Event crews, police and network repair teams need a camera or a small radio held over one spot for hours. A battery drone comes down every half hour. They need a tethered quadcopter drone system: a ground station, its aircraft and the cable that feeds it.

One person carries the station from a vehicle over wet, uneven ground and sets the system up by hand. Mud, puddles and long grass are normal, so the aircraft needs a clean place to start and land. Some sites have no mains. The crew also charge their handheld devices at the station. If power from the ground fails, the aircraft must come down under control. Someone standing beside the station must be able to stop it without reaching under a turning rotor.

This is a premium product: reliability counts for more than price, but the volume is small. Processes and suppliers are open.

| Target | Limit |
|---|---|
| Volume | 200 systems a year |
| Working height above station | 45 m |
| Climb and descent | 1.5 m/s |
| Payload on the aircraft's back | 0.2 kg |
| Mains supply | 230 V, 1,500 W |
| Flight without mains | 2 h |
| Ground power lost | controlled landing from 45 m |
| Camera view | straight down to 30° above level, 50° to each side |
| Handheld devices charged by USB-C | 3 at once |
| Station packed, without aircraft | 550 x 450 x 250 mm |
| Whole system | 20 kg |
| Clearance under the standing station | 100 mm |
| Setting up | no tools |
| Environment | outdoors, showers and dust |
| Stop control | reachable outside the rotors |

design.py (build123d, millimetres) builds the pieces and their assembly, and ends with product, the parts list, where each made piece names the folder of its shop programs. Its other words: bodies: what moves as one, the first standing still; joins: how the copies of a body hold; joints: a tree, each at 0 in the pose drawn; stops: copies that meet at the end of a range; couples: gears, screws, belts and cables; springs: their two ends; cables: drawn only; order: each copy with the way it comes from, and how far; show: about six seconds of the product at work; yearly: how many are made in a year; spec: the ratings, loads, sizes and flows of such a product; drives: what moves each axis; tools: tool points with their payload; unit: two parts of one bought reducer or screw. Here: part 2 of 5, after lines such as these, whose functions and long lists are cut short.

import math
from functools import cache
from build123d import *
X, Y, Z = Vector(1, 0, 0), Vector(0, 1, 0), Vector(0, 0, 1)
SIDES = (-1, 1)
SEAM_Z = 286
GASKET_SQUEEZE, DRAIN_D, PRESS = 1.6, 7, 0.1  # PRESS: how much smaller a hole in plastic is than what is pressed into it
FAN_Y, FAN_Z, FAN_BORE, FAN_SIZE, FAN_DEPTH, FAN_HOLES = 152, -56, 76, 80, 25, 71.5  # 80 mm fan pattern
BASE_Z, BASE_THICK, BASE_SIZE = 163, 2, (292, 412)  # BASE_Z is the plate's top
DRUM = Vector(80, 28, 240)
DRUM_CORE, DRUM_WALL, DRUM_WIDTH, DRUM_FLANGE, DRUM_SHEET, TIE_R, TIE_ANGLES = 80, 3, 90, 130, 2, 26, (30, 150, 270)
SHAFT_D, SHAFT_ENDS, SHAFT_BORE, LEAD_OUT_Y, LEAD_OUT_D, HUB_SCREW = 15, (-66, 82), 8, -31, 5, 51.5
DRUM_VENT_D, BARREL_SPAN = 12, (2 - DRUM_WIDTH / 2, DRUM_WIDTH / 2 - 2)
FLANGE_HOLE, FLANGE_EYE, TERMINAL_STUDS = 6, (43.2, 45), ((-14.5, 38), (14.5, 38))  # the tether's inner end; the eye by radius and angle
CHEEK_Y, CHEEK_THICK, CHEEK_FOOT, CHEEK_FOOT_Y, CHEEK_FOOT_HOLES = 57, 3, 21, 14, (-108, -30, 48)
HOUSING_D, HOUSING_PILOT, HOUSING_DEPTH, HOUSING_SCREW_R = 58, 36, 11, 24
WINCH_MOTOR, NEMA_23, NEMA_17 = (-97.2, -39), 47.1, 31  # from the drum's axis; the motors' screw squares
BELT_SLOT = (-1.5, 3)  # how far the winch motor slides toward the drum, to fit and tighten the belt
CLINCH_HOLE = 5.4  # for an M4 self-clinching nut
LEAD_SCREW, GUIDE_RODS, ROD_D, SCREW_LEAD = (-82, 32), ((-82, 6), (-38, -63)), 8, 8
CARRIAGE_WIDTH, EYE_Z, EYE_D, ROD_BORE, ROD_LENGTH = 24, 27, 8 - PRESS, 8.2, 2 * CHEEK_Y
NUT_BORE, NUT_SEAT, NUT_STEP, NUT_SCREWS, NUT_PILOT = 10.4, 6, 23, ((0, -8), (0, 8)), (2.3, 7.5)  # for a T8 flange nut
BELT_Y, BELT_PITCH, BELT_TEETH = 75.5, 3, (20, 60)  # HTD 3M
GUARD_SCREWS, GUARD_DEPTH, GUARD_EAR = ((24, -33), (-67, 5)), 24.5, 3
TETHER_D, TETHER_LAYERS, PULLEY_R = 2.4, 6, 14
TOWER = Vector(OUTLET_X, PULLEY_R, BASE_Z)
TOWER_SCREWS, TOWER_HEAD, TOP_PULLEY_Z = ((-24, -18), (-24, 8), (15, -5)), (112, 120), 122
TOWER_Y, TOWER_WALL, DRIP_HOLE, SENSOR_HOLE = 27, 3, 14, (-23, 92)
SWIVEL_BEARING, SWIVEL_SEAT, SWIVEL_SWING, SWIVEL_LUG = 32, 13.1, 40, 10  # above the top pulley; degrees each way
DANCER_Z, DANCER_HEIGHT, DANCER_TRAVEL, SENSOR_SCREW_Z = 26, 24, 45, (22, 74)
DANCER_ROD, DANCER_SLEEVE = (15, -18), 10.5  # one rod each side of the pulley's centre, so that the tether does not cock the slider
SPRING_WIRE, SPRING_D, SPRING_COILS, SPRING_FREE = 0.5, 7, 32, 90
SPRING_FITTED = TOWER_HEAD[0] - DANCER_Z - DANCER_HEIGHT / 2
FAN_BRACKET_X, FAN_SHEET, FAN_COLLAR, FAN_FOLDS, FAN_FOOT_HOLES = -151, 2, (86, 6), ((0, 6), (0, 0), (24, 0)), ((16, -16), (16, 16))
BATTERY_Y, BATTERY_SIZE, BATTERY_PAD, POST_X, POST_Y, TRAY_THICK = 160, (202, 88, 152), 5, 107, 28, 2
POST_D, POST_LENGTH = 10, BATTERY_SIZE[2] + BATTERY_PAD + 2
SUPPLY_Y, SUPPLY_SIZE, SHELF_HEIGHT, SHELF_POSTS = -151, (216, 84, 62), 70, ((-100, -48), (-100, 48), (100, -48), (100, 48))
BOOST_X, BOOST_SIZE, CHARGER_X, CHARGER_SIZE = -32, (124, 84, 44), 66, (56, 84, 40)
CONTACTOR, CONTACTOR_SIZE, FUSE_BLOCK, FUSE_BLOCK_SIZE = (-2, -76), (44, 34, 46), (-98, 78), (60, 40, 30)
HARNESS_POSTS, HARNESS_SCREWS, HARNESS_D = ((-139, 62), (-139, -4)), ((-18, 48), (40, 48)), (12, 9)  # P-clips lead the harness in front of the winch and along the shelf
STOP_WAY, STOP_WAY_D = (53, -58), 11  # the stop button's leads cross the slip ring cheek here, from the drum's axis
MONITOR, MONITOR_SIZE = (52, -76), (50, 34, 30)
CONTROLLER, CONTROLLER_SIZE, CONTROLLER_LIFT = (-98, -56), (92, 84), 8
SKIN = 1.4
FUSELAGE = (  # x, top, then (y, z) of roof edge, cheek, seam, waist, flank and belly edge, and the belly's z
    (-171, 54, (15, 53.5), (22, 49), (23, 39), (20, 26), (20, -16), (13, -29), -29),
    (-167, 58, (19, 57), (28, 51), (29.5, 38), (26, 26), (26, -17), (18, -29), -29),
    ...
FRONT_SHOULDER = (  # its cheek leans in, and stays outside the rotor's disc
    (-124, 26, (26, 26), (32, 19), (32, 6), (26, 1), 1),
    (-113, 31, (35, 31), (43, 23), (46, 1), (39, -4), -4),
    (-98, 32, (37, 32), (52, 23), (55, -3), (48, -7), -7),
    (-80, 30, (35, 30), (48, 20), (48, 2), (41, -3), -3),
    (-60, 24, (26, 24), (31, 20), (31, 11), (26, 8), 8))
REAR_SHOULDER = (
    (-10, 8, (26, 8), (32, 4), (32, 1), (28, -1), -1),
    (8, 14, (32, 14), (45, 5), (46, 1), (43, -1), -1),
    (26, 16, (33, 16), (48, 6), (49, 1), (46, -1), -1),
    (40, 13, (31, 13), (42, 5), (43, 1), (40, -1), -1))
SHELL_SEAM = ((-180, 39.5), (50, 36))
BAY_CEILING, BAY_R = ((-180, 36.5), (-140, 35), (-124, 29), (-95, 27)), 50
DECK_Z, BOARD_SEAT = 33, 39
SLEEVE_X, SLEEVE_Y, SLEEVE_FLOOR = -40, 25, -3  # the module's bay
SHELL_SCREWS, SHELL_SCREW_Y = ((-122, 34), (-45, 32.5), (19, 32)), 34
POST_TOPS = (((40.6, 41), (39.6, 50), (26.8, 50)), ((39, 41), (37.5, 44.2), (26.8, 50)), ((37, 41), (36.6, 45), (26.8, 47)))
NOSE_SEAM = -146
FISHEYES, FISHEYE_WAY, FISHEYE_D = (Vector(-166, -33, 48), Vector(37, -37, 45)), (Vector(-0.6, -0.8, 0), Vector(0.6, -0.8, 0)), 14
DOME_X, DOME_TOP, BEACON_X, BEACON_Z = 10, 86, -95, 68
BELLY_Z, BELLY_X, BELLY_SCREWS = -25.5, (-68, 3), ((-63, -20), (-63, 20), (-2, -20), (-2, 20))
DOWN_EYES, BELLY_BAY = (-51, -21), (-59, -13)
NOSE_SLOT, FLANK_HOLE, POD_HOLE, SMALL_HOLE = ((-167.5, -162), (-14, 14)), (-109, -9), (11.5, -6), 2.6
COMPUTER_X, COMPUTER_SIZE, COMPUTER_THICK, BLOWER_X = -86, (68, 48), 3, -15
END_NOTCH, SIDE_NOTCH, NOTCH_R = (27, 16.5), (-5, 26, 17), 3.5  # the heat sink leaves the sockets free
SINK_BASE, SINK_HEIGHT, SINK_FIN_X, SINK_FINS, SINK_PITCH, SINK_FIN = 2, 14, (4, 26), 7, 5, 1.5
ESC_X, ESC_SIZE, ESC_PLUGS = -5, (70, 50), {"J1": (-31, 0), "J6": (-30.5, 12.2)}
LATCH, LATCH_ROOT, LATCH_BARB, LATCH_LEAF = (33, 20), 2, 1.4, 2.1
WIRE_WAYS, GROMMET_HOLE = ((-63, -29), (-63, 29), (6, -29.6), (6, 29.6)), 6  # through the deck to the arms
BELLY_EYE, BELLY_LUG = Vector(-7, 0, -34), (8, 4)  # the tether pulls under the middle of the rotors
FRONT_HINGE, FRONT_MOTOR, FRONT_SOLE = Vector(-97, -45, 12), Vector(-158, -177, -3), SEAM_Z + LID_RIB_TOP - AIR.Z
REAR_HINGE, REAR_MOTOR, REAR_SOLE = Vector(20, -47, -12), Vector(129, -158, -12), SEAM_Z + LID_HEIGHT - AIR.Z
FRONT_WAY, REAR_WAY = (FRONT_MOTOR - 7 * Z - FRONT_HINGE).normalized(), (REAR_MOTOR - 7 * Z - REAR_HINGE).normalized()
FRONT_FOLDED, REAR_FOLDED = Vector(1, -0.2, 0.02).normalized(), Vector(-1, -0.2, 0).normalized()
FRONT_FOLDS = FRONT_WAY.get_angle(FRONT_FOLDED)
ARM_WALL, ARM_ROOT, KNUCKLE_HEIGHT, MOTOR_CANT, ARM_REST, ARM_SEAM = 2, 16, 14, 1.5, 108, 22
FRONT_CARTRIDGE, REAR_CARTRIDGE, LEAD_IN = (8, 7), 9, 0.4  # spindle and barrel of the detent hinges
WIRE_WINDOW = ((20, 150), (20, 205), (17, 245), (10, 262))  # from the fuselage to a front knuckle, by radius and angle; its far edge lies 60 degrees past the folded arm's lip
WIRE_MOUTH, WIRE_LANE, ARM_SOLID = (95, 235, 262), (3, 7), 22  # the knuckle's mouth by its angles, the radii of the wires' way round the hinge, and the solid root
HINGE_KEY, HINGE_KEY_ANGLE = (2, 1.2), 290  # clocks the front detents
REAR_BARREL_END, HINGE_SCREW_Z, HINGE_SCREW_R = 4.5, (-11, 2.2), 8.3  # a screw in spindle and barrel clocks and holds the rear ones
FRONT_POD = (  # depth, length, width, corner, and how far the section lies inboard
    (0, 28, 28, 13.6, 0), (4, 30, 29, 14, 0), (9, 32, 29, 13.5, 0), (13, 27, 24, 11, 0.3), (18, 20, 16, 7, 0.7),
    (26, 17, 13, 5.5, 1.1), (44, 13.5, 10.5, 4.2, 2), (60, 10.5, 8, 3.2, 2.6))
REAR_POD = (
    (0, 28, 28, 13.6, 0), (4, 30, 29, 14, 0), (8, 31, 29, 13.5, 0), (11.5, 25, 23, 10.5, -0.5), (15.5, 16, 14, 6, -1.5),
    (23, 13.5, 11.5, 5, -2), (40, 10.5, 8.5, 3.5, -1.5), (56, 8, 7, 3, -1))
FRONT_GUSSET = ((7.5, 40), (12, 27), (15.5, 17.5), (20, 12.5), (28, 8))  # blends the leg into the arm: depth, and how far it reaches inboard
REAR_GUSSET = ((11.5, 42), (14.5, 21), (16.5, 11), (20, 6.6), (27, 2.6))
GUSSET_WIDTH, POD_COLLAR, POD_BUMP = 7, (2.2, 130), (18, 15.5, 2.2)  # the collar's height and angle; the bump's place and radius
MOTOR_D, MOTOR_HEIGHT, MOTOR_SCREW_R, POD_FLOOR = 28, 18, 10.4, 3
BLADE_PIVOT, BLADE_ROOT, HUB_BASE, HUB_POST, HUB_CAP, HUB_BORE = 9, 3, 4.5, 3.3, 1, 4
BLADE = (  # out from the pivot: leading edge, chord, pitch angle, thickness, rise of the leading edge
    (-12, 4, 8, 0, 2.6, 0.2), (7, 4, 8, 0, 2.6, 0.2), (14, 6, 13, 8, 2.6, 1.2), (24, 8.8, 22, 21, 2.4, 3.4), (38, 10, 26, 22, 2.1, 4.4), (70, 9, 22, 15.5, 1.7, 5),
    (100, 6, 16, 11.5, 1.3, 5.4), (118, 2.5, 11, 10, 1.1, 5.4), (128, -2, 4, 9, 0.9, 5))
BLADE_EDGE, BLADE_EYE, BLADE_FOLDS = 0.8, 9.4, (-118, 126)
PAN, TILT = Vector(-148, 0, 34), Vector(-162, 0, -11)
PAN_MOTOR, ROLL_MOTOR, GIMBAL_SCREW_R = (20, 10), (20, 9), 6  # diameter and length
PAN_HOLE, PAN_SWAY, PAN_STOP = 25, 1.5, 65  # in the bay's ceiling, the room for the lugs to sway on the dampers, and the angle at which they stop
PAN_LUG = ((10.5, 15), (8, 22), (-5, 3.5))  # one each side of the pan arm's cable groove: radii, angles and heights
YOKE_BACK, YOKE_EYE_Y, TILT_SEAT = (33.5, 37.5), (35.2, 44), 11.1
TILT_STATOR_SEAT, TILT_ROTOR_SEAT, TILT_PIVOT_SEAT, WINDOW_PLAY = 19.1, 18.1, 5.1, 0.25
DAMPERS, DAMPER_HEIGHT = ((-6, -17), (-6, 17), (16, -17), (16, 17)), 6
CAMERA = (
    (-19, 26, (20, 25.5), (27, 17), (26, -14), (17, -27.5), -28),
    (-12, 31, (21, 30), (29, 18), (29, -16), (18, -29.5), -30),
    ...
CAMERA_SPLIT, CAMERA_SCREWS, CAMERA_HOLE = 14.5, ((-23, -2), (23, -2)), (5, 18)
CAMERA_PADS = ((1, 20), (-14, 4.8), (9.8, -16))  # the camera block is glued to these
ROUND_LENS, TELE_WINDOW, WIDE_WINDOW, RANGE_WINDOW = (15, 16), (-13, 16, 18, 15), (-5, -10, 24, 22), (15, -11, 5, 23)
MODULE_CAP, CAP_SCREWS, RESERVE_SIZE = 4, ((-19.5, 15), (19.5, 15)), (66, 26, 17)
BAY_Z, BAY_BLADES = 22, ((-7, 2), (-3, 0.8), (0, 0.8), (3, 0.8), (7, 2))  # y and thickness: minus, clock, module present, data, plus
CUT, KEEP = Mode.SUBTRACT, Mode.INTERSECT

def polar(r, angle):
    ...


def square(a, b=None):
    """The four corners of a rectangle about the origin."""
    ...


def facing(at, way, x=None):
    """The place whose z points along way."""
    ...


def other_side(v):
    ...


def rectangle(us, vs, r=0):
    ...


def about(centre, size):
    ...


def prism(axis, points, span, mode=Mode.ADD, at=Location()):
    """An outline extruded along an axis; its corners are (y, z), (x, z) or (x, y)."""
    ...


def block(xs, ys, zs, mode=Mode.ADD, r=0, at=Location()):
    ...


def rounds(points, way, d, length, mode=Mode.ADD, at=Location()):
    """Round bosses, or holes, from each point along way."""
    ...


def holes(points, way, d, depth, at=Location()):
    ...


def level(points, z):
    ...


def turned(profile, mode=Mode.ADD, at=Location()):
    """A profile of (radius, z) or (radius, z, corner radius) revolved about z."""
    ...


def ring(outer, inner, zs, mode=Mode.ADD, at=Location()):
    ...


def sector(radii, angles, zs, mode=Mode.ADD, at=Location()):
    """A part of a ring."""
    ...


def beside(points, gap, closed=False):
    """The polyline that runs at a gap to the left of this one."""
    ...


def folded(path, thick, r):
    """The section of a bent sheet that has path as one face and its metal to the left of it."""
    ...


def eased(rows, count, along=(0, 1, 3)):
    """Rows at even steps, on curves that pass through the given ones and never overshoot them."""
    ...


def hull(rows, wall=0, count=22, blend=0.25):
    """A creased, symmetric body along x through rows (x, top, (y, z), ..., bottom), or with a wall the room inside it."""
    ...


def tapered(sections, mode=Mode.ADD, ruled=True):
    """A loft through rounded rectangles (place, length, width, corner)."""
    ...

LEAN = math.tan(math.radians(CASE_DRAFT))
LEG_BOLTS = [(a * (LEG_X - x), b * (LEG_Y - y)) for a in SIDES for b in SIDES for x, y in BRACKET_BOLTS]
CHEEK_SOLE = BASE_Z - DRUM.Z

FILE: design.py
HOUSING_SCREWS = [polar(HOUSING_SCREW_R, 45 + 90 * k) for k in range(4)]
SLIP_RING_SCREWS = [polar(HOUSING_SCREW_R, 180 * k) for k in range(2)]
TIES = [polar(TIE_R, a) for a in TIE_ANGLES]
DRUM_VENTS = [polar(TIE_R, a + 60) for a in TIE_ANGLES]
CONTROLLER_SCREWS = square(CONTROLLER_SIZE[0] - 10, CONTROLLER_SIZE[1] - 10)
SUPPLY_SCREWS, BOOST_SCREWS, CHARGER_SCREWS, CONTACTOR_SCREWS = square(170, 56), square(100, 60), ((0, -30), (0, 30)), ((-14, 0), (14, 0))
FUSE_BLOCK_SCREWS, POSTS = ((-22, 0), (22, 0)), square(2 * POST_X, 2 * POST_Y)
SHELF_SCREWS = [(BOOST_X + x, y) for x, y in BOOST_SCREWS] + [(CHARGER_X + x, y) for x, y in CHARGER_SCREWS]
BASE_SCREWS = {  # what each screw from under the base plate goes into
    "cheeks": [(DRUM.X + x, DRUM.Y + side * (CHEEK_Y + CHEEK_FOOT_Y)) for side in SIDES for x in CHEEK_FOOT_HOLES],
    "fan brackets": [(FAN_BRACKET_X + x, side * FAN_Y + y) for side in SIDES for x, y in FAN_FOOT_HOLES],
    "tower": [(TOWER.X + x, TOWER.Y + y) for x, y in TOWER_SCREWS],
    "supply": [(x, SUPPLY_Y + y) for x, y in SUPPLY_SCREWS],
    "shelf": [(x, SUPPLY_Y + y) for x, y in SHELF_POSTS],
    "contactor": [(CONTACTOR[0] + x, CONTACTOR[1] + y) for x, y in CONTACTOR_SCREWS],
    "monitor": [(MONITOR[0] + x, MONITOR[1] + y) for x, y in CONTACTOR_SCREWS],
    "fuse block": [(FUSE_BLOCK[0] + x, FUSE_BLOCK[1] + y) for x, y in FUSE_BLOCK_SCREWS],
    "harness posts": list(HARNESS_POSTS),
    "battery posts": [(x, BATTERY_Y + y) for x, y in POSTS]}
EARTH_STUD = (128, -92)
BASE_SEATS = {6.4: LEG_BOLTS, 4.2: [(CONTROLLER[0] + x, CONTROLLER[1] + y) for x, y in CONTROLLER_SCREWS], 4: [EARTH_STUD]}  # for clinch nuts, standoffs and stud
CHEEK_FOLDS = ((0, CHEEK_SOLE + 2 * CHEEK_THICK + 1), (0, CHEEK_SOLE), (CHEEK_FOOT, CHEEK_SOLE))


def make_base_plate():
    with BuildPart() as plate:
        block(about(0, BASE_SIZE[0]), about(0, BASE_SIZE[1]), (-BASE_THICK, 0), r=8)
        holes(level([p for group in BASE_SCREWS.values() for p in group], 0), -Z, 4.5, BASE_THICK)
        for d, points in BASE_SEATS.items():
            holes(level(points, 0), -Z, d, BASE_THICK)
        holes([(TOWER.X, TOWER.Y, 0)], -Z, DRIP_HOLE, BASE_THICK)  # what drips off the dancer runs to the tub's drain
        for xs, ys in (((20, 128), (-14, 64)), ((-84, 84), (126, 194))):
            block(xs, ys, (-BASE_THICK, 0), CUT, 10)
    return plate.part


def cheek_holes(side):
    """Clearance holes (x, z, diameter) of the drive cheek (1) and the slip ring cheek (-1)."""
    own = [(-44, 22, 22)] if side > 0 else [(-95, -40, 44), (-46, -38, 26), (*STOP_WAY, STOP_WAY_D), *motor_holes(LEAD_SCREW, NEMA_17, 22.3, 3.4)]
    return [(0, 0, HOUSING_PILOT + 0.2), *((x, z, 4.5) for x, z in (*HOUSING_SCREWS, *GUIDE_RODS)), *own]


def motor_holes(at, pattern, pilot, screw):
    return [(*at, pilot), *((at[0] + x, at[1] + z, screw) for x, z in square(pattern))]


def cheek_feet(side):
    return [(x, side * CHEEK_FOOT_Y, CHEEK_SOLE) for x in CHEEK_FOOT_HOLES]


def make_drive_cheek(side=1):
    """Its origin is on the drum's axis, in its inner face."""
    front, rear, knee = -128, 63, CHEEK_SOLE + 2 * CHEEK_THICK
    with BuildPart() as cheek:
        prism("y", [(front, knee), (rear, knee), (rear, -40, 20), (28, 34, 20), (-56, 58, 10), (-108, 58, 10), (front, -5, 20)], (0, side * CHEEK_THICK))
        prism("x", [(side * p[0], *p[1:]) for p in folded(CHEEK_FOLDS, CHEEK_THICK, CHEEK_THICK)], (front, rear))
        for x, z, d in cheek_holes(side):
            holes([(x, 0, z)], side * Y, d, CHEEK_THICK)
        holes(cheek_feet(side), Z, CLINCH_HOLE, CHEEK_THICK)
        if side > 0:
            holes([(x, 0, z) for x, z in GUARD_SCREWS], Y, CLINCH_HOLE, CHEEK_THICK)
            for x, z, d in motor_holes(WINCH_MOTOR, NEMA_23, 38.4, 4.5):
                prism("z", rectangle((BELT_SLOT[0] - d / 2, BELT_SLOT[1] + d / 2), about(0, d), d / 2), (0, CHEEK_THICK), CUT, facing((x, 0, z), Y, (-WINCH_MOTOR[0], 0, -WINCH_MOTOR[1])))
    return cheek.part


def make_slip_ring_cheek():
    return make_drive_cheek(-1)


HOUSING = [(16.5, 0), (HOUSING_PILOT / 2 - 0.5, 0), (HOUSING_PILOT / 2, 0.5), (HOUSING_PILOT / 2, CHEEK_THICK), (HOUSING_D / 2, CHEEK_THICK),
           (HOUSING_D / 2, HOUSING_DEPTH - 0.5), (HOUSING_D / 2 - 0.5, HOUSING_DEPTH), (14, HOUSING_DEPTH), (14, 9), (15.99, 9), (15.99, 0.5)]


def make_bearing_housing():
    """An N7 seat for a 6002 bearing."""
    with BuildPart() as housing:
        turned(HOUSING)
        holes(level(HOUSING_SCREWS, CHEEK_THICK), Z, 4, HOUSING_DEPTH)
        holes(level(SLIP_RING_SCREWS, CHEEK_THICK), Z, 3, HOUSING_DEPTH)
    return housing.part


SHAFT_COLLAR = DRUM_WIDTH / 2 - 7
SHAFT = [(SHAFT_BORE / 2, SHAFT_ENDS[0]), (SHAFT_D / 2 - 0.6, SHAFT_ENDS[0]), (SHAFT_D / 2, SHAFT_ENDS[0] + 0.6), (SHAFT_D / 2, -SHAFT_COLLAR), (8, -SHAFT_COLLAR),
         (8, SHAFT_COLLAR), (SHAFT_D / 2, SHAFT_COLLAR), (SHAFT_D / 2, SHAFT_ENDS[1] - 0.6), (SHAFT_D / 2 - 0.6, SHAFT_ENDS[1]), (0, SHAFT_ENDS[1]),
         (0, LEAD_OUT_Y + 5), (SHAFT_BORE / 2, LEAD_OUT_Y + 5)]


def make_drum_shaft():
    with BuildPart() as shaft:
        turned(SHAFT)
        holes([(0, 0, LEAD_OUT_Y)], Y, LEAD_OUT_D, 9)  # the slip ring's lead leaves the bore here
    return shaft.part


HUB_LIP, HUB_NOSE = DRUM_WIDTH / 2, CHEEK_Y
HUB_SPIGOT = DRUM_CORE / 2 - DRUM_WALL - 0.15
DRUM_HUB = [(SHAFT_D / 2 + 0.52, HUB_LIP - 6), (HUB_SPIGOT - 0.5, HUB_LIP - 6), (HUB_SPIGOT, HUB_LIP - 5.5), (HUB_SPIGOT, HUB_LIP - 2), (DRUM_CORE / 2, HUB_LIP - 2),
            (DRUM_CORE / 2, HUB_LIP), (14, HUB_LIP), (14, HUB_NOSE - 1.5), (13.5, HUB_NOSE - 1), (9.8, HUB_NOSE - 1), (9.8, HUB_NOSE), (SHAFT_D / 2 + 0.02, HUB_NOSE),
            (SHAFT_D / 2 + 0.02, HUB_LIP - 5.5)]


def make_drum_hub():
    """Its origin is the drum's centre."""
    with BuildPart() as hub:
        turned(DRUM_HUB)
        holes(level(TIES, 0), Z, 4.5, HUB_LIP)
        holes(level(DRUM_VENTS, 0), Z, DRUM_VENT_D, HUB_LIP)
        holes([(0, 0, HUB_SCREW)], Y, 4, 15)
    return hub.part


def make_drum_barrel():
    with BuildPart() as barrel:
        ring(DRUM_CORE, DRUM_CORE - 2 * DRUM_WALL, BARREL_SPAN)
    return barrel.part


def make_drum_flange():
    with BuildPart() as flange:
        ring(DRUM_FLANGE, 28.3, (0, DRUM_SHEET))
        holes(level(TIES, 0), Z, 4.5, DRUM_SHEET)
        holes(level(DRUM_VENTS, 0), Z, DRUM_VENT_D, DRUM_SHEET)
        holes([(*polar(*FLANGE_EYE), 0)], Z, FLANGE_HOLE, DRUM_SHEET)
        holes(level(TERMINAL_STUDS, 0), Z, 3, DRUM_SHEET)
        with BuildSketch(), PolarLocations(52, 12):
            Circle(7)  # lets the air cool the wound tether
        extrude(amount=DRUM_SHEET, mode=CUT)
    return flange.part


def belt_radius(teeth):
    return teeth * BELT_PITCH / (2 * math.pi) - 0.4


def belt_loop(grow):
    """The outline round both pulleys, so far out from the belt's inside."""
    small, large = (belt_radius(teeth) for teeth in BELT_TEETH)
    toward, spread = math.degrees(math.atan2(WINCH_MOTOR[1], WINCH_MOTOR[0])), math.degrees(math.acos((large - small) / math.hypot(*WINCH_MOTOR)))
    on = lambda centre, r, angle: Vector(centre) + Vector(polar(r + grow, toward + angle))
    with BuildSketch(Plane.XZ, mode=Mode.PRIVATE) as loop:
        with BuildLine():
            ThreePointArc(*(on((0, 0), large, a) for a in (spread, 180, -spread)))
            ThreePointArc(*(on(WINCH_MOTOR, small, a) for a in (spread, 0, -spread)))
            for a in (spread, -spread):
                Line(on((0, 0), large, a), on(WINCH_MOTOR, small, a))
        make_face()
    return loop.sketch


def make_belt_guard():
    """Its origin is on the drum's axis, in the drive cheek's outer face."""
    ears = [(x, 0, z) for x, z in GUARD_SCREWS]
    with BuildPart() as guard:
        extrude(belt_loop(6.5), GUARD_DEPTH, dir=Y)
        rounds(ears, Y, 16, GUARD_EAR)
        extrude(belt_loop(4.8), GUARD_DEPTH - 1.5, dir=Y, mode=CUT)
        holes(ears, Y, 4.6, GUARD_EAR)
    return guard.part


TAP_DEPTH = 10


def tapped_bar(d, length):
    with BuildPart() as bar:
        rounds([(0, 0, 0)], Z, d, length)
        for z, way in ((0, Z), (length, -Z)):
            holes([(0, 0, z)], way, 4, TAP_DEPTH)
            holes([(0, 0, z)], way, 3.3, TAP_DEPTH + 3)
    return bar.part


def make_guide_rod():
    return tapped_bar(ROD_D, ROD_LENGTH)


def make_battery_post():
    return tapped_bar(POST_D, POST_LENGTH)


CARRIAGE_ROD, CARRIAGE_OUTLINE = GUIDE_RODS[0][1] - LEAD_SCREW[1], rectangle((-10, 10), (-35, 35), 4)


def make_carriage():
    """Its z is the lead screw's axis."""
    with BuildPart() as carriage:
        prism("z", CARRIAGE_OUTLINE, about(0, CARRIAGE_WIDTH))
        block((-10, 10), about(0, NUT_STEP), (NUT_SEAT, CARRIAGE_WIDTH), CUT)
        holes([(0, 0, -CARRIAGE_WIDTH)], Z, NUT_BORE, 2 * CARRIAGE_WIDTH)
        holes(level(NUT_SCREWS, NUT_SEAT), -Z, *NUT_PILOT)
        holes([(0, CARRIAGE_ROD, -CARRIAGE_WIDTH)], Z, ROD_BORE, 2 * CARRIAGE_WIDTH)
        holes([(-10, EYE_Z, 0)], X, EYE_D, 20)
    return carriage.part


GROOVE_R = PULLEY_R - TETHER_D / 2 - 0.2
GUIDE_PULLEY = [(5.5, -6), (19, -6), (19, -5), (GROOVE_R, -1), (GROOVE_R, 1), (19, 5), (19, 6), (7, 6), (6.45, 5.5), (6.45, -2.5), (5.5, -2.5)]


def make_guide_pulley():
    """For a 624 bearing."""
    with BuildPart() as pulley:
        turned(GUIDE_PULLEY)
    return pulley.part


DANCER_RODS = [(side * DANCER_ROD[0], side * DANCER_ROD[1]) for side in SIDES]
TOWER_INSERTS = [facing((x, y, 0), -Z) for x, y in TOWER_SCREWS]  # heat-set, M4
SLIDER_INSERT, SWIVEL_INSERTS = facing((-2.5, 0, 0), X), [facing((PULLEY_R, 2.5, 0), -Y), Pos(0, 0, SWIVEL_BEARING)]
SWIVEL = Pos(0, PULLEY_R, TOP_PULLEY_Z)  # on the strand that runs down to the dancer


def axle_boss(place):
    """It bears on a bearing's inner ring, and its collar keeps the pulley from creeping off the outer one."""
    turned([(0, 0), (3.4, 0), (3.4, -0.8), (5, -0.8), (5, -4.1), (8, -4.1), (8, -7), (0, -7)], at=place)
    holes([(0, 0, 0)], -Z, 5, 9, place)


def make_dancer_tower():
    """Its origin is on the base plate, under the dancer pulley."""
    rest, (head, top), seat = DANCER_Z - DANCER_HEIGHT / 2, TOWER_HEAD, SWIVEL * SWIVEL_INSERTS[1]
    stop, arm = DANCER_Z + DANCER_HEIGHT / 2 + DANCER_TRAVEL, (seat.position.Z - 3.5, seat.position.Z + 5.5)
    near, far = about(DANCER_ROD[0], DANCER_SLEEVE)
    with BuildPart() as tower:
        block((-35, -30), about(0, 2 * TOWER_Y), (0, top))
        block((-35, far), (-TOWER_Y, TOWER_WALL - TOWER_Y), (0, top))  # keeps the tether's drips off the controller
        for zs, reach in (((0, rest), 0), ((head, top), DANCER_ROD[1] + DANCER_SLEEVE / 2)):
            prism("z", [(-35, -TOWER_Y), (far, -TOWER_Y), (far, reach, 5), (near, reach, 5), (near, -20.5), (-8, -20.5), (-8, TOWER_Y, 3), (-35, TOWER_Y)], zs)
        prism("y", [(-31, rest), (-14, rest), (-24, rest + 20), (-24, head - 20), (-14, head), (-31, head)], (TOWER_Y - TOWER_WALL, TOWER_Y))
        block((-31, -14), (-4, 4), (stop, stop + 10))
        prism("y", [(-35, top), (-23, top), (-23, arm[0], 2), (15.5, arm[0]), (15.5, arm[1]), (-35, arm[1], 6)], about(PULLEY_R, 24))  # carries the swivel
        turned([(0, -4), (5.5, -4), (5.5, -0.6), (SWIVEL_SEAT / 2, 0), (SWIVEL_SEAT / 2, 6), (0, 6)], CUT, seat)
        sector((8.6, 13.4), about(0, 2 * (SWIVEL_SWING + SWIVEL_LUG)), (-4, 0.5), CUT, seat)
        for side in SIDES:  # the back is a web between three ribs
            prism("x", rectangle(sorted((side * 4, side * (TOWER_Y - 4))), (rest + 2, head - 4), 4), (-35, -32.5), CUT)
        holes(level(DANCER_RODS, arm[1]), -Z, 5.3, arm[1] - 4)
        holes([(-30, 0, z) for z in SENSOR_SCREW_Z], -X, 1.7, 5)
        holes([(SENSOR_HOLE[0], -TOWER_Y, SENSOR_HOLE[1])], Y, 12, TOWER_WALL)  # for the sensor's plug
        for place in TOWER_INSERTS:
            holes([(0, 0, 0)], -Z, 5, 9, place)
    return tower.part


def make_swivel_yoke():
    """It turns the top pulley toward the level wind's eye, and its hood keeps a slack tether in the groove."""
    roof = SWIVEL_BEARING - 6.5
    with BuildPart() as yoke:
        prism("y", [(-7, 8), (-7, roof, 3), (22, roof, 3), (22, 8)], (-6, 14))
        prism("y", [(-7, 8), (4, 0), (6, -8, 4), (22, -8, 6), (22, 8)], (8, 14))
        holes([(PULLEY_R, 8, 0)], -Y, 40, 15)
        sector((9, 13), about(0, 2 * SWIVEL_LUG), (roof - 1, SWIVEL_BEARING))
        for place in SWIVEL_INSERTS:
            axle_boss(place)
    return yoke.part


def make_dancer_slider():
    """Its origin is the dancer pulley's centre. Its two arms keep a slack tether in the groove."""
    zs, half = about(0, DANCER_HEIGHT), DANCER_SLEEVE / 2 - DANCER_ROD[1]
    with BuildPart() as slider:
        block((-24, -8.5), (-half, half), zs, r=3)
        block((-12.5, 6), (20, half), (-4, 4))
        block((-12.5, DANCER_ROD[0]), (-half, -20), zs)
        rounds([(*DANCER_ROD, zs[0])], Z, DANCER_SLEEVE - 0.1, DANCER_HEIGHT)
        axle_boss(SLIDER_INSERT)
        along = Rot(0, 0, math.degrees(math.atan2(DANCER_ROD[1], DANCER_ROD[0])))
        for at, length in zip(DANCER_RODS, (6.4, 5.4)):  # the slot takes up the error of the rods' pitch
            block(about(0, length), about(0, 5.4), (-20, 20), CUT, 2.7, Pos(*at) * along)
        holes([(-24, 0, 0)], X, 6.3, 3)
    return slider.part


FAN_HEIGHT = SEAM_Z + FAN_Z - BASE_Z


def make_dancer_spring():
    with BuildPart() as spring:
        ring(SPRING_D, SPRING_D - 2 * SPRING_WIRE, (0, SPRING_FITTED))
    return spring.part


def make_fan_bracket():
    half, neck = FAN_COLLAR[0] / 2, 26
    with BuildPart() as bracket:
        prism("x", [(-neck, 4), (neck, 4), (neck, 12), (half, 24, 4), (half, FAN_HEIGHT + half, 4), (-half, FAN_HEIGHT + half, 4), (-half, 24, 4), (-neck, 12)], (0, FAN_SHEET))
        prism("y", folded(FAN_FOLDS, FAN_SHEET, FAN_SHEET), (-neck, neck))
        holes([(0, 0, FAN_HEIGHT)], X, FAN_BORE, FAN_SHEET)
        holes([(0, y, FAN_HEIGHT + z) for y, z in square(FAN_HOLES)], X, CLINCH_HOLE, FAN_SHEET)
        holes(level(FAN_FOOT_HOLES, 0), Z, CLINCH_HOLE, FAN_SHEET)
    return bracket.part


def make_fan_collar():
    """Between fan bracket and wall, so that the air goes through the wall and not round the fan. It is a wedge, thickest at the top, because the wall leans."""
    wide = FAN_COLLAR[0] + 2
    with BuildPart() as collar:
        ring(FAN_COLLAR[0], FAN_BORE, (0, FAN_COLLAR[1]))
        prism("x", [(wide / 2, -1), (wide / 2, 0), (-wide / 2, LEAN * wide), (-wide / 2, -1)], about(0, wide), CUT)
    return collar.part


def make_shelf():
    with BuildPart() as shelf:
        block(about(0, 214), about(0, 108), (0, 2), r=6)
        holes(level([*SHELF_POSTS, *SHELF_SCREWS, *HARNESS_SCREWS], 0), Z, 4.5, 2)
        block(about(BOOST_X, 76), about(0, 60), (0, 2), CUT, 8)
    return shelf.part


TRAY_Y = BATTERY_SIZE[1] / 2 + 0.5 + TRAY_THICK
TRAY_FOLDS = ((-TRAY_Y, 24), (-TRAY_Y, 0), (TRAY_Y, 0), (TRAY_Y, 24))


def make_battery_tray():
    """One lies under the battery, and one upside down on it."""
    with BuildPart() as tray:
        prism("x", folded(TRAY_FOLDS, TRAY_THICK, TRAY_THICK), about(0, 2 * POST_X + 16))
        holes(level(POSTS, 0), Z, 4.5, TRAY_THICK)
    return tray.part


def make_battery_pad():
    with BuildPart() as pad:
        block(about(0, BATTERY_SIZE[0]), about(0, BATTERY_SIZE[1] - 4), (0, BATTERY_PAD), r=5)
    return pad.part


def make_clamp_pad():
    with BuildPart() as pad:
        block(about(0, 140), about(0, 30), (0, 3), r=5)
    return pad.part


def make_controller_board():
    return bare_board(board_outline(CONTROLLER_SIZE), (3.2, CONTROLLER_SCREWS))


# ---------------------------------------------------------------- aircraft

FRONT_FOLD = facing(FRONT_HINGE, FRONT_WAY.cross(FRONT_FOLDED), FRONT_WAY)  # z is the hinge's axis, x the open arm
REAR_FOLD = facing(REAR_HINGE, REAR_WAY + REAR_FOLDED, REAR_WAY - REAR_FOLDED)
REAR_FACE, REAR_KNUCKLE_R = -7, 10.5  # where the rear knuckle meets the chassis, along its axis
REAR_LUG = ((6.3, 9.3), (90, 150), (REAR_FACE - 1, REAR_FACE + 4.5))  # bears the open arm's thrust: radii, angles and length
FISHEYE_SEATS = [facing(flip(p), flip(way)) for p, way in zip(FISHEYES, FISHEYE_WAY) for flip in (Vector, other_side)]
COMPUTER_SCREWS = square(COMPUTER_SIZE[0] - 8, COMPUTER_SIZE[1] - 7)
BLOWER_SCREWS = ((BLOWER_X - 6, -18.5), (BLOWER_X + 6, 18.5))
ESC_SCREWS = square(ESC_SIZE[0] - 7, ESC_SIZE[1] - 7)


def motor_seat(motor, way):
    """z is the rotor's axis, leaning outward; x points away from the fuselage."""
    return Pos(motor) * Rot(0, 0, math.degrees(math.atan2(way.Y, way.X))) * Rot(0, MOTOR_CANT, 0)


FRONT_SEAT, REAR_SEAT = motor_seat(FRONT_MOTOR, FRONT_WAY), motor_seat(REAR_MOTOR, REAR_WAY)
MOTOR_SCREWS = [polar(MOTOR_SCREW_R, 45 + 90 * k) for k in range(4)]

def both_sides(feature):
    return [feature, mirror(feature, Plane.XZ, mode=Mode.PRIVATE)]


def gimbal_bay(grow=0):
    """The room under the nose in which the gimbal swings."""
    with BuildPart(mode=Mode.PRIVATE) as bay:
        rounds([(PAN.X, 0, -40)], Z, 2 * (BAY_R + grow), 90)
        block((-190, PAN.X + 28 + grow), (-60, 60), (-40, 50))
        prism("y", [*((x, z + grow) for x, z in BAY_CEILING), (-95, -40), (-180, -40)], (-60, 60), KEEP)
    return bay.part


def shell_side(way):
    """All that lies above (1) or below (-1) the seam of the shells."""
    return prism("y", [*SHELL_SEAM, (50, way * 100), (-180, way * 100)], (-80, 80), Mode.PRIVATE)


def fisheye_pods(seats, size):
    return [turned([(0, 0), (FISHEYE_D / 2 + 1, 0), (size, -3.5, 4), (size, -13, 6), (size - 5, -21), (0, -21)], Mode.PRIVATE, seat) for seat in seats]


def make_top_shell():
    dome = turned([(0, 46), (27, 46), (22, 55, 12), (19.5, DOME_TOP - 1, 3), (0, DOME_TOP)], Mode.PRIVATE, Pos(DOME_X, 0))
    in_dome = turned([(0, 45), (20.4, 45), (20.4, 56), (18.1, DOME_TOP - 2.4, 2), (0, DOME_TOP - 2.4)], Mode.PRIVATE, Pos(DOME_X, 0))
    mound = turned([(0, 62), (15, 62), (9.5, BEACON_Z), (0, BEACON_Z)], Mode.PRIVATE, Pos(BEACON_X, 0))
    seam = hull(FUSELAGE, 0.4) & block(about(NOSE_SEAM, 0.6), (-50, 50), (30, 70), Mode.PRIVATE)
    with BuildPart() as shell:
        add([hull(FUSELAGE), dome, mound, *fisheye_pods(FISHEYE_SEATS[:2], 12), *fisheye_pods(FISHEYE_SEATS[2:], 9.5)])
        add([shell_side(-1), hull(FUSELAGE, SKIN), in_dome, block(about(NOSE_SEAM, 0.6), (-50, 50), (30, 70), Mode.PRIVATE) - seam], mode=CUT)
        with BuildPart():  # posts for the screws through the chassis
            for side in SIDES:
                for (x, z), wall in zip(SHELL_SCREWS, POST_TOPS):
                    post = [(26.8, z - 3), (SHELL_SCREW_Y - 1.7, z - 3), (SHELL_SCREW_Y - 1.7, 41), *wall]
                    prism("x", [(side * y, z) for y, z in post], about(x, 6))
        with BuildPart(mode=CUT):
            for side in SIDES:
                rounds([(x, side * SHELL_SCREW_Y, z) for x, z in SHELL_SCREWS], -side * Y, 1.7, 8)
                prism("y", [(-16, 54), (-8, 48.5), (20, 48.5, 1), (20, 54)], (side * 27.5, side * 45))  # warm air leaves here; the roof ends at its full thickness
                rounds([(-151, side * 45, 48), (25, side * 45, 43)], -side * Y, SMALL_HOLE, 9)
            for seat in FISHEYE_SEATS:
                rounds([(0, 0, 1)], -Z, FISHEYE_D + 0.2, 15, at=seat)
            rounds([(BEACON_X, 0, BEACON_Z)], -Z, 14.2, 10)
    return shell.part


def keyway(d, zs, at):
    block((0, d / 2 + HINGE_KEY[1] + 0.2), about(0, HINGE_KEY[0] + 0.1), zs, at=at * Rot(0, 0, HINGE_KEY_ANGLE))


def hinge_screw_hole(z, at):
    """From below into a rear hinge's cartridge."""
    turned([(0, 0), (1.1, 0), (1.1, HINGE_SCREW_R), (2.2, HINGE_SCREW_R), (2.2, 18), (0, 18)], at=at * facing((0, 0, z), -Y))


def lead_in(d, place):
    """A chamfer at the mouth of a bore that runs along z."""
    turned([(0, -0.1), (d / 2 + LEAD_IN + 0.1, -0.1), (d / 2 - 0.1, LEAD_IN + 0.1), (0, LEAD_IN + 0.1)], at=place)


def front_arm_slot():
    """What the front arm sweeps; its two walls are the stops."""
    half = ARM_ROOT / 2
    swing = [(0, -half), (40, -half), polar(60, 30), polar(60, 80), *(tuple((Rot(0, 0, FRONT_FOLDS) * Pos(x, half)).position)[:2] for x in (50, 0))]
    with BuildPart(mode=Mode.PRIVATE) as slot:
        prism("z", swing, about(0, KNUCKLE_HEIGHT + 0.5), at=FRONT_FOLD)
        rounds([(0, 0, -KNUCKLE_HEIGHT / 2 - 0.25)], Z, ARM_ROOT + 1.2, KNUCKLE_HEIGHT + 0.5, at=FRONT_FOLD)
        rounds([(0, 0, -25)], Z, FRONT_CARTRIDGE[0] - PRESS, 25, at=FRONT_FOLD)
        turned([(0, -26), (5, -26), (5, -16.5), (3.5, -15), (0, -15)], at=FRONT_FOLD)  # lead-in
        keyway(FRONT_CARTRIDGE[0], (-25, 0), FRONT_FOLD)
        rounds([(0, 0, 0)], Z, 3, KNUCKLE_HEIGHT / 2 + 4, at=FRONT_FOLD)
        prism("z", [(0, 0), *(polar(*corner) for corner in WIRE_WINDOW)], (-3, 3), at=FRONT_FOLD)
    return slot.part


def make_chassis():
    seats = [(COMPUTER_X + x, y) for x, y in COMPUTER_SCREWS] + [(ESC_X + x, y) for x, y in ESC_SCREWS]
    dampers = [(PAN.X + x, y) for x, y in DAMPERS]
    with BuildPart() as frame:  # the deck, the module's sleeve and the bosses for the shell's and belly cover's screws
        block((-125, 40), (-45, 45), (DECK_Z, DECK_Z + SKIN))
        block((SLEEVE_X - 2, 40), about(0, 2 * (SLEEVE_Y + SKIN)), (SLEEVE_FLOOR - SKIN, DECK_Z))
        rounds(level(BELLY_SCREWS, BELLY_Z), Z, 5.5, 7)
        block(about(BELLY_EYE.X, 3), (-40, 40), (BELLY_Z, -17))  # carries the tether's pull to the flanks
        for side in SIDES:
            rounds([(x, side * 31, z) for x, z in SHELL_SCREWS], side * Y, 7, 14)
        with BuildPart(mode=CUT):  # ways for wires and air
            block((-51, -43), (-14, 14), (30, 40), r=2)
            for side in SIDES:
                block((-87, -69), (side * 25, side * 33), (30, 40), r=2)
                block((-15, 0), (side * 26.4, side * 32.5), (30, 40), r=2)
            rounds(level(WIRE_WAYS, 30), Z, GROMMET_HOLE, 10)
    with BuildPart() as chassis:
        add([hull(FUSELAGE), hull(FRONT_SHOULDER, count=10), hull(REAR_SHOULDER, count=8), *fisheye_pods(FISHEYE_SEATS[:2], 12),
             block(BELLY_X, (-25, 25), (BELLY_Z, -20), Mode.PRIVATE, 5)])
        add([gimbal_bay(), shell_side(1), hull(FUSELAGE, SKIN) - [gimbal_bay(SKIN), frame.part]], mode=CUT)
        with BuildPart():
            add(both_sides(turned([(0, -17), (REAR_KNUCKLE_R, -17), (REAR_KNUCKLE_R, REAR_FACE), (0, REAR_FACE)], Mode.PRIVATE, REAR_FOLD)))
            add(both_sides(sector(*REAR_LUG, Mode.PRIVATE, REAR_FOLD)))
            rounds(level(seats, DECK_Z + 0.5), Z, 5, BOARD_SEAT - DECK_Z - 0.5)
            for (x, y), floor in zip(dampers, (35.9, 35.9, 32.4, 32.4)):
                rounds([(x, y, floor)], Z, 7.4, PAN.Z + PAN_MOTOR[1] - DAMPER_HEIGHT - floor)
            prism("y", rectangle(about(BELLY_EYE.X, BELLY_LUG[0]), (BELLY_EYE.Z - 4, -20), 3), about(BELLY_EYE.Y, BELLY_LUG[1]))  # takes the tether's clip
        with BuildPart(mode=Mode.PRIVATE) as side:  # what is cut on each side
            add(front_arm_slot())
            rounds([(0, 0, REAR_FACE)], -Z, REAR_CARTRIDGE - PRESS, 14, at=REAR_FOLD)
            lead_in(REAR_CARTRIDGE - PRESS, REAR_FOLD * facing((0, 0, REAR_FACE), -Z))
            hinge_screw_hole(HINGE_SCREW_Z[0], REAR_FOLD)
            rounds([(FLANK_HOLE[0], -45, FLANK_HOLE[1])], Y, SMALL_HOLE, 18)
            prism("y", [(50, LATCH[1] - 7.5), (LATCH[0] - 7.5, LATCH[1] - 7.5, 7.4), (LATCH[0] - 7.5, LATCH[1] + 7.5, 7.4), (50, LATCH[1] + 7.5)], (-20, -50))
            block((11, 19.6), (-20, -28), about(LATCH[1], 11))  # the latch catches here
            for x, z in SHELL_SCREWS:
                block(about(x, 6.6), (-26.4, 1.5 - SHELL_SCREW_Y), (z - 3.3, 45))
                turned([(0, -2), (1.2, -2), (1.2, 0), (2.3, 0), (2.3, 10), (0, 10)], at=facing((x, -SHELL_SCREW_Y, z), -Y))
            prism("y", [(-96, -9, 1), (-84, -9, 2), (-81, -16, 2), (-86, -20.5, 2), (-93, -20.5, 2)], (-30, -40))  # air inlets
            for x in (-12, 1):
                prism("y", [(x - 2, -7), (x + 2, -7), (x + 4, -16), (x, -16)], (-30, -40))
        with BuildPart(mode=CUT):
            block((SLEEVE_X, 50), (-SLEEVE_Y, SLEEVE_Y), (SLEEVE_FLOOR, DECK_Z))
            block((SLEEVE_X - 3, SLEEVE_X), about(0, 22.1), about(BAY_Z, 8.1))  # takes the bay's connector
            block(BELLY_BAY, (-19, 19), (-30, -20), r=3)
            block(*NOSE_SLOT, (30, 45), r=2)  # air inlet
            rounds(level(seats, BOARD_SEAT), -Z, 1.7, BOARD_SEAT - DECK_Z)
            rounds(level(BELLY_SCREWS, BELLY_Z), Z, 1.7, 7)
            rounds(level(dampers, 45), -Z, 3, 15)
            rounds(level(dampers, PAN.Z + PAN_MOTOR[1] - DAMPER_HEIGHT - 2), -Z, 5, 8)
            rounds([(PAN.X, 0, 25)], Z, PAN_HOLE, 20)
            (inner, outer), (_, edge), _ = PAN_LUG
            sector((inner, outer + PAN_SWAY), about(0, 2 * (PAN_STOP + edge)), (25, 45), at=Pos(PAN.X, 0))  # the pan arm's lugs run in this slot, whose ends are the stops
            rounds([BELLY_EYE - BELLY_LUG[1] * Y], Y, 3, 2 * BELLY_LUG[1])
        add(both_sides(side.part), mode=CUT)
    return chassis.part


def make_belly_cover():
    """Its origin is on the chassis' underside, below the datum."""
    with BuildPart() as cover:
        middle, length = sum(BELLY_X) / 2, BELLY_X[1] - BELLY_X[0]
        tapered([(Pos(middle, 0, 0), length, 50, 5), (Pos(middle, 0, -5), length - 5, 46, 4)])
        block(BELLY_BAY, (-19, 19), (-3.6, 0), CUT, 3)
        block(about(BELLY_EYE.X, BELLY_LUG[0] + 0.6), about(BELLY_EYE.Y, BELLY_LUG[1] + 0.6), (-5, 0), CUT)
        holes([(x, 0, 0) for x in DOWN_EYES], -Z, 11.5, 5)
        block(about(sum(DOWN_EYES) / 2, 12.3), (-5.2, 5.2), (-5, 0), CUT, 2)
        holes(level(BELLY_SCREWS, 0), -Z, 2.4, 5)
        holes(level(BELLY_SCREWS, -1.6), -Z, 4.6, 5)
    return cover.part


def motor_pod(seat, rows, gusset, sole):
    """The motor's seat with its collar, the light's bezel and the leg under them, for an arm in hand."""
    tapered([(seat * Pos(-inboard, 0, -depth), a, b, r) for depth, a, b, r, inboard in eased(rows, 40)], ruled=False)
    tapered([(seat * Pos(2 - reach / 2, 0, -depth), reach + 4, GUSSET_WIDTH, 3) for depth, reach in eased(gusset, 12, along=(0, 1))], ruled=False)
    sector((MOTOR_D / 2 - 1.5, MOTOR_D / 2 + 1), about(180, POD_COLLAR[1]), (-2, POD_COLLAR[0]), at=seat)
    prism("x", rectangle((-7.4, 7.4), (-10.8, -3.2), 3.2), (8, 16.2), at=seat)
    block((-300, 300), (-300, 300), (sole - 20, sole), CUT)


def pod_room(seat, rows):
    """What is cut from an arm's end: the leg's hollow, the motor's screw holes, the light's pocket and a small hole in each side."""
    hollow = [(seat * Pos(-inboard, 0, -depth), a - 3.4, b - 3.4, r - 1.7) for depth, a, b, r, inboard in rows[-3:-1]]
    tapered([(seat * Pos(0, 0, 1), 12, 10, 4), (seat * Pos(0, 0, -10), 12, 10, 4), *hollow])
    rounds([(0, 0, 0)], Z, MOTOR_D - 0.4, 8, at=seat)
    rounds([(0, 0, POD_COLLAR[0])], Z, MOTOR_D + 1, 8, at=seat)
    rounds(level(MOTOR_SCREWS, 1), -Z, 2.3, 5, at=seat)
    rounds(level(MOTOR_SCREWS, -POD_FLOOR), -Z, 4.1, 30, at=seat)
    prism("x", rectangle((-6, 6), (-9.5, -4.5), 2), (12, 20), at=seat)
    rounds([(0, 0, -7)], X, 3, 13, at=seat)
    for side in SIDES:
        rounds([(0, side * POD_HOLE[0], POD_HOLE[1])], side * Y, SMALL_HOLE, 6, at=seat)


def beam(way, rows, wall=0, up=Z, mode=Mode.ADD):
    """The arm's tube, through rows (length, width, height) from the hinge."""
    return tapered([(facing(way * s, way, up.cross(way)), a - 2 * wall, b - 2 * wall, 4.5 - wall) for s, a, b in rows], mode)


@cache
def make_front_left_arm():
    """Its origin is on its hinge."""
    fold, seat = Pos(-FRONT_HINGE) * FRONT_FOLD, Pos(-FRONT_HINGE) * FRONT_SEAT
    length, up = (FRONT_MOTOR - 7 * Z - FRONT_HINGE).length, fold.z_axis.direction
    rows, (lip, heel, toe), (inner, outer) = [(0, ARM_ROOT, 13.6), (24, ARM_ROOT, 13.6), (length - 8, 14, 12)], WIRE_MOUTH, WIRE_LANE
    with BuildPart() as arm:
        motor_pod(seat, FRONT_POD, FRONT_GUSSET, FRONT_SOLE - FRONT_HINGE.Z)
        turned([(0, -POD_BUMP[2]), (POD_BUMP[2], -POD_BUMP[2], 1.8), (POD_BUMP[2], 4), (0, 4)], at=seat * Pos(-POD_BUMP[0], 0, -POD_BUMP[1]))
        with BuildPart():
            beam(FRONT_WAY, rows, up=up)
            rounds([(0, 0, -KNUCKLE_HEIGHT / 2)], Z, ARM_ROOT + 0.4, KNUCKLE_HEIGHT, at=fold)
        with BuildPart(mode=CUT):
            pod_room(seat, FRONT_POD)
            beam(FRONT_WAY, [(ARM_SOLID, *rows[0][1:]), rows[1], (length - 18, 14, 12)], ARM_WALL, up)
            rounds([FRONT_WAY * (length - 19)], FRONT_WAY, 5.5, 17)
            rounds([(0, 0, -KNUCKLE_HEIGHT)], Z, FRONT_CARTRIDGE[1] - PRESS, 2 * KNUCKLE_HEIGHT, at=fold)
            lead_in(FRONT_CARTRIDGE[1] - PRESS, fold * Pos(0, 0, -KNUCKLE_HEIGHT / 2))
            keyway(FRONT_CARTRIDGE[1], about(0, 2 * KNUCKLE_HEIGHT), fold)
            mouth = [*(polar(inner, a) for a in (90, 130, 170, 205, heel)), *(polar(12, a) for a in (toe, 215, 160, lip)), (-0.6, outer, 0.8)]
            prism("z", [(ARM_SOLID + 1, -1), (3, inner), *mouth, (ARM_SOLID + 1, 3.4)], (-2.6, 2.6), at=fold)
    return arm.part


@cache
def make_rear_left_arm():
    """Its origin is on its hinge."""
    fold, seat = Pos(-REAR_HINGE) * REAR_FOLD, Pos(-REAR_HINGE) * REAR_SEAT
    length, face, bend = (REAR_MOTOR - 7 * Z - REAR_HINGE).length, REAR_FACE + 0.3, fold.z_axis.direction * 3
    rows, bore = [(2, 13, 16), (ARM_SEAM, 16, 17), (length - 8, 14, 12.5)], REAR_CARTRIDGE - PRESS
    with BuildPart() as arm:
        motor_pod(seat, REAR_POD, REAR_GUSSET, REAR_SOLE - REAR_HINGE.Z)
        with BuildPart():
            beam(REAR_WAY, rows)
            with BuildPart(mode=CUT):  # the seam between knuckle and tube
                beam(REAR_WAY, [(ARM_SEAM + s, *rows[1][1:]) for s in (0.2, 0.8)], -1)
                beam(REAR_WAY, [(ARM_SEAM + s, *rows[1][1:]) for s in (0, 1)], 0.3, mode=CUT)
            turned([(0, face), (REAR_KNUCKLE_R, face), (REAR_KNUCKLE_R, 9, 8), (0, 9)], at=fold)
            tapered([(facing(REAR_WAY * ARM_REST - Z * z, Z, (REAR_WAY.X, REAR_WAY.Y, 0)), a, b, 1.9) for z, a, b in ((5.5, 18, 6), (9.5, 7, 5), (13, 4.5, 4))])  # the folded arm rests on this
        with BuildPart(mode=CUT):
            pod_room(seat, REAR_POD)
            beam(REAR_WAY, [(16, 15, 16.6), rows[1], (length - 18, 14, 12.5)], ARM_WALL)
            rounds([REAR_WAY * (length - 19)], REAR_WAY, 5.5, 17)
            turned([(0, face), (bore / 2, face), (bore / 2, REAR_BARREL_END), (0, REAR_BARREL_END + 0.3 * bore)], at=fold)
            lead_in(bore, fold * Pos(0, 0, face))
            hinge_screw_hole(HINGE_SCREW_Z[1], fold)
            rounds([bend], REAR_WAY * 20 - bend, 5, 20)
            (inner, outer), (start, end), (low, high) = REAR_LUG
            sector((inner - 0.3, outer + 0.3), (start, end + 180), (low, high + 0.3), at=fold)  # the chassis' lug runs in this groove, whose ends are the stops
    return arm.part


def make_front_right_arm():
    return mirror(make_front_left_arm(), Plane.XZ)


def make_rear_right_arm():
    return mirror(make_rear_left_arm(), Plane.XZ)


def blade_sections(hand):
    """Along the blade: its trailing and leading edge, and what pulls its under and upper face into curves."""
    for x, lead, chord, pitch, thick, rise in eased(BLADE, 24, along=(0,)):
        run, drop = polar(chord, pitch)
        tail, nose = Vector(x, hand * (lead - run), rise - drop), Vector(x, hand * lead, rise)
        edge = BLADE_EDGE + (thick - BLADE_EDGE) * math.exp(-(max(x - 4, 0) / 14) ** 2)
        under = tail + (nose - tail) * 0.6 + Z * (chord - BLADE[0][2]) * 0.08 * (chord >= BLADE[0][2])
        yield tail, under, nose, nose + Z * edge, under + Z * (2 * thick - edge), tail + Z * edge


def make_anticlockwise_blade(hand=1):
    """As seen from above. Its origin is on its pivot."""
    with BuildPart() as blade:
        loft([Face(Wire([Edge.make_bezier(a, b, c), Edge.make_line(c, d), Edge.make_bezier(d, e, f), Edge.make_line(f, a)])) for a, b, c, d, e, f in blade_sections(hand)])
        block((-20, 1), (-20, 20), (-20, 20), CUT)
        rounds([(0, 0, 0)], Z, BLADE_EYE, BLADE_ROOT)
        holes([(0, 0, 0)], Z, HUB_POST_D + 0.25, BLADE_ROOT)
    return blade.part


def make_clockwise_blade():
    return make_anticlockwise_blade(-1)


HUB_OUTLINE = [(-14, -4.5, 4), (0, -8, 10), (14, -4.5, 4), (14, 4.5, 4), (0, 8, 10), (-14, 4.5, 4)]
HUB_POSTS, HUB_POST_D = ((-BLADE_PIVOT, 0), (BLADE_PIVOT, 0)), 4.4


def make_propeller_hub():
    with BuildPart() as hub:
        prism("z", HUB_OUTLINE, (0, HUB_BASE))
        rounds(level(HUB_POSTS, HUB_BASE), Z, HUB_POST_D, HUB_POST)
        holes(level(HUB_POSTS, 0), Z, 2.2, HUB_BASE + HUB_POST)
        holes([(0, 0, 0)], Z, HUB_BORE, HUB_BASE)  # centres it on the motor
    return hub.part


def make_hub_cap():
    with BuildPart() as cap:
        prism("z", HUB_OUTLINE, (0, HUB_CAP))
        holes(level(HUB_POSTS, 0), Z, 2.2, HUB_CAP)
    return cap.part


def sink_fins():
    return [about(SINK_PITCH * (k - SINK_FINS // 2), SINK_FIN) for k in range(SINK_FINS)]


def sink_outline():
    """With a notch for each row of the flight computer's sockets."""
    x, y, (end, half), (near, far, side) = COMPUTER_SIZE[0] / 2, COMPUTER_SIZE[1] / 2, END_NOTCH, SIDE_NOTCH
    flank = [(end, half, NOTCH_R), (x, half, 1), (x, y, 3), (far, y, 1), (far, side, NOTCH_R), (near, side, NOTCH_R), (near, y, 1), (-x, y, 3), (-x, half, 1), (-end, half, NOTCH_R)]
    return flank + [(u, -v, r) for u, v, r in flank[::-1]]


def make_heat_sink():
    with BuildPart() as sink:
        prism("z", sink_outline(), (0, SINK_BASE))
        for ys in sink_fins():
            block(SINK_FIN_X, ys, (SINK_BASE, SINK_HEIGHT))
        holes(level(COMPUTER_SCREWS, 0), Z, 2.4, SINK_BASE)
        holes(level(BLOWER_SCREWS, 0), Z, 2, SINK_BASE)
    return sink.part


# ---------------------------------------------------------------- gimbal

GIMBAL_SCREWS = ((0, -GIMBAL_SCREW_R), (0, GIMBAL_SCREW_R))
ROLL_BACK = TILT.X + YOKE_BACK[1] + ROLL_MOTOR[1]  # the roll motor's rear face


def make_damper_plate():
    with BuildPart() as plate:
        block((-10.5, 20.5), (-21.5, 21.5), (0, 1), r=4)
        holes(level(DAMPERS, 0), Z, 3, 1)
        holes(level(GIMBAL_SCREWS, 0), Z, 2.2, 1)
        holes([(0, 0, 0)], Z, 5, 1)
    return plate.part


def make_pan_arm():
    """Its origin is on the pan motor's face."""
    back, axis = ROLL_BACK - PAN.X, TILT.Z - PAN.Z
    inside = [(0, -4.5), (7.5, -4.5), (back - 3, -19), (back, -30), (back, axis)]
    with BuildPart() as arm:
        prism("y", folded(inside, 4.2, 6), (-8, 8))
        rounds([(0, 0, 0)], -Z, 22, 4.5)
        rounds([(back, 0, axis)], X, 22, 4.2)
        radii, angles, heights = PAN_LUG
        for side in SIDES:  # they stop the pan before it winds up the cables
            sector(radii, sorted(side * angle for angle in angles), heights)
        prism("y", beside(inside, 2) + beside(inside, 7)[::-1], (-1.2, 1.2), CUT)  # cable groove
        holes([(0, 0, 0)], -Z, 4, 2.5)
        holes([(back, 0, axis)], X, 5, 5)
        holes(level(GIMBAL_SCREWS, 0), -Z, 2.2, 5)
        holes(level(GIMBAL_SCREWS, -2), -Z, 4.2, 3)
        holes([(back, y, axis) for _, y in GIMBAL_SCREWS], X, 2.2, 5)
        holes([(back + 2, y, axis) for _, y in GIMBAL_SCREWS], X, 4.2, 3)
    return arm.part


def make_roll_yoke():
    """Its origin is where the roll and tilt axes cross."""
    (front, back), (inner, outer) = YOKE_BACK, YOKE_EYE_Y
    inside = [(0, outer - 5.5), (front - 8, outer - 5.5), (front, 24), (front, -24), (front - 8, 5.5 - outer), (0, 5.5 - outer)]
    with BuildPart() as yoke:
        prism("z", folded(inside, back - front, 7), (-8.5, 8.5))
        rounds([(front, 0, 0)], X, 21, back - front)
        for side in SIDES:
            eye = facing((0, 0, 0), side * Y)
            turned([(0, inner), (12.8, inner), (12.8, inner + 2.2), (12, inner + 2.6), (12, inner + 5), (11.2, inner + 5.4), (11.2, outer, 0.6), (0, outer)], at=eye)
            holes([(0, 0, outer)], -Z, 19.6, 1, eye)
        holes([(0, -outer, 0)], Y, TILT_STATOR_SEAT, outer - inner)  # takes the tilt motor
        turned([(0, inner), (TILT_SEAT / 2, inner), (TILT_SEAT / 2, inner + 5.8), (8, inner + 5.8), (8, outer), (0, outer)], CUT, facing((0, 0, 0), Y))
        for side in SIDES:  # cable grooves
            groove = [(x, side * y) for x, y in ((7, outer - 1.2), (12, outer - 2.6), (16, outer - 3.3), (front - 7, outer - 3.3), (front + 2.2, 24), (front + 2.2, 9), (front - 2, 9),
                                                 (front - 2, 22), (14, inner), (7, outer - 4))]
            prism("z", groove, (-1.1, 1.1), CUT)
        block((front - 1, front + 2.2), (-10, 10), (-1.1, 1.1), CUT)
        holes([(front, 0, 0)], X, 5, 5)
        holes([(front, 0, z) for _, z in GIMBAL_SCREWS], X, 2.2, 5)
        holes([(front, 0, z) for _, z in GIMBAL_SCREWS], X, 4.2, 2)
    return yoke.part


def make_yoke_cap():
    with BuildPart() as cap:
        turned([(0, 0), (9.7, 0), (9.7, 1.2, 0.3), (0, 1.2)])
    return cap.part


TILT_PIVOT = [(1.5, 0), (2.2, 0), (2.5, 0.3), (2.5, 13), (3.4, 13), (3.4, 13.6), (1.5, 13.6)]


def make_tilt_pivot():
    with BuildPart() as pivot:
        turned(TILT_PIVOT)
    return pivot.part


def window(spec, grow, span):
    y, z, width, height = spec
    prism("x", rectangle(about(y, width + 2 * grow), about(z, height + 2 * grow), 2 + grow), span)


def make_camera_front():
    """Its origin is where the roll and tilt axes cross."""
    face, screws = CAMERA[0][0], [(CAMERA_SPLIT, y, z) for y, z in CAMERA_SCREWS]
    with BuildPart() as shell:
        tapered([(Pos(-6, 0, 27), 25, 27, 3), (Pos(-4.5, 0, 38), 13, 15, 2)])  # crest with the cooling slots
        rounds([(0, -YOKE_EYE_Y[0] + 0.6, 0)], Y, 27, 2 * YOKE_EYE_Y[0] - 1.2)
        turned([(0, -6), (12.3, -6), (11.3, 3, 0.8), (0, 3)], at=facing((face, *ROUND_LENS), -X))
        window(TELE_WINDOW, 2.2, (face - 1.5, face + 5))
        window(WIDE_WINDOW, 2.6, (face - 2, face + 5))
        add(hull(CAMERA, count=16, blend=0.2))
        add([hull(CAMERA, SKIN, 16, 0.2), block((CAMERA_SPLIT, 40), (-40, 40), (-40, 40), Mode.PRIVATE)], mode=CUT)
        with BuildPart():
            rounds(screws, -X, 5.4, 6)
            rounds([(face + 8, y, z) for y, z in CAMERA_PADS], -X, 3.6, 7)
            for y, z in CAMERA_SCREWS:
                prism("x", rectangle(sorted((y, y * 1.22)), about(z, 3)), (CAMERA_SPLIT - 6, CAMERA_SPLIT))
        with BuildPart(mode=CUT):
            rounds(screws, -X, 1.7, 6)
            rounds([(face - 4, *ROUND_LENS)], X, 17, 12)
            for spec in (TELE_WINDOW, WIDE_WINDOW, RANGE_WINDOW):
                window(spec, 0, (face - 4, face + 8))
            rounds([(0, -YOKE_EYE_Y[0], 0)], Y, TILT_ROTOR_SEAT, 10)
            rounds([(0, YOKE_EYE_Y[0], 0)], -Y, TILT_PIVOT_SEAT, 10)
            rounds([(CAMERA_HOLE[0], -35, CAMERA_HOLE[1])], Y, 2.4, 70)
            for x in (-8, -4.5, -1):
                for side in SIDES:
                    block(about(x, 1.6), (side * 8.5, side * 13), (26, 38))
    return shell.part


def make_camera_back():
    with BuildPart() as shell:
        add(hull(CAMERA, count=16, blend=0.2))
        block((-40, CAMERA_SPLIT), (-40, 40), (-40, 40), CUT)
        add(hull(CAMERA, SKIN + 0.8, 16, 0.2) & block((0, 23), (-40, 40), (-40, 40), Mode.PRIVATE), mode=CUT)
        rounds([(CAMERA_SPLIT, y, z) for y, z in CAMERA_SCREWS], X, 6.6, 3)
        holes([(CAMERA_SPLIT, y, z) for y, z in CAMERA_SCREWS], X, 2.4, 4)
        holes([(CAMERA_SPLIT + 1.6, y, z) for y, z in CAMERA_SCREWS], X, 4.5, 10)
    return shell.part


# ---------------------------------------------------------------- air module

MODULE_WALL, NOSE_Y, NOSE_X = 1.3, SLEEVE_Y - 0.3, SLEEVE_X + MODULE_CAP
NOSE = rectangle((-NOSE_Y, NOSE_Y), (SLEEVE_FLOOR, DECK_Z - 0.5), 3)
RESERVE_AT = Vector(NOSE_X + RESERVE_SIZE[0] / 2, 0, SLEEVE_FLOOR + MODULE_WALL)
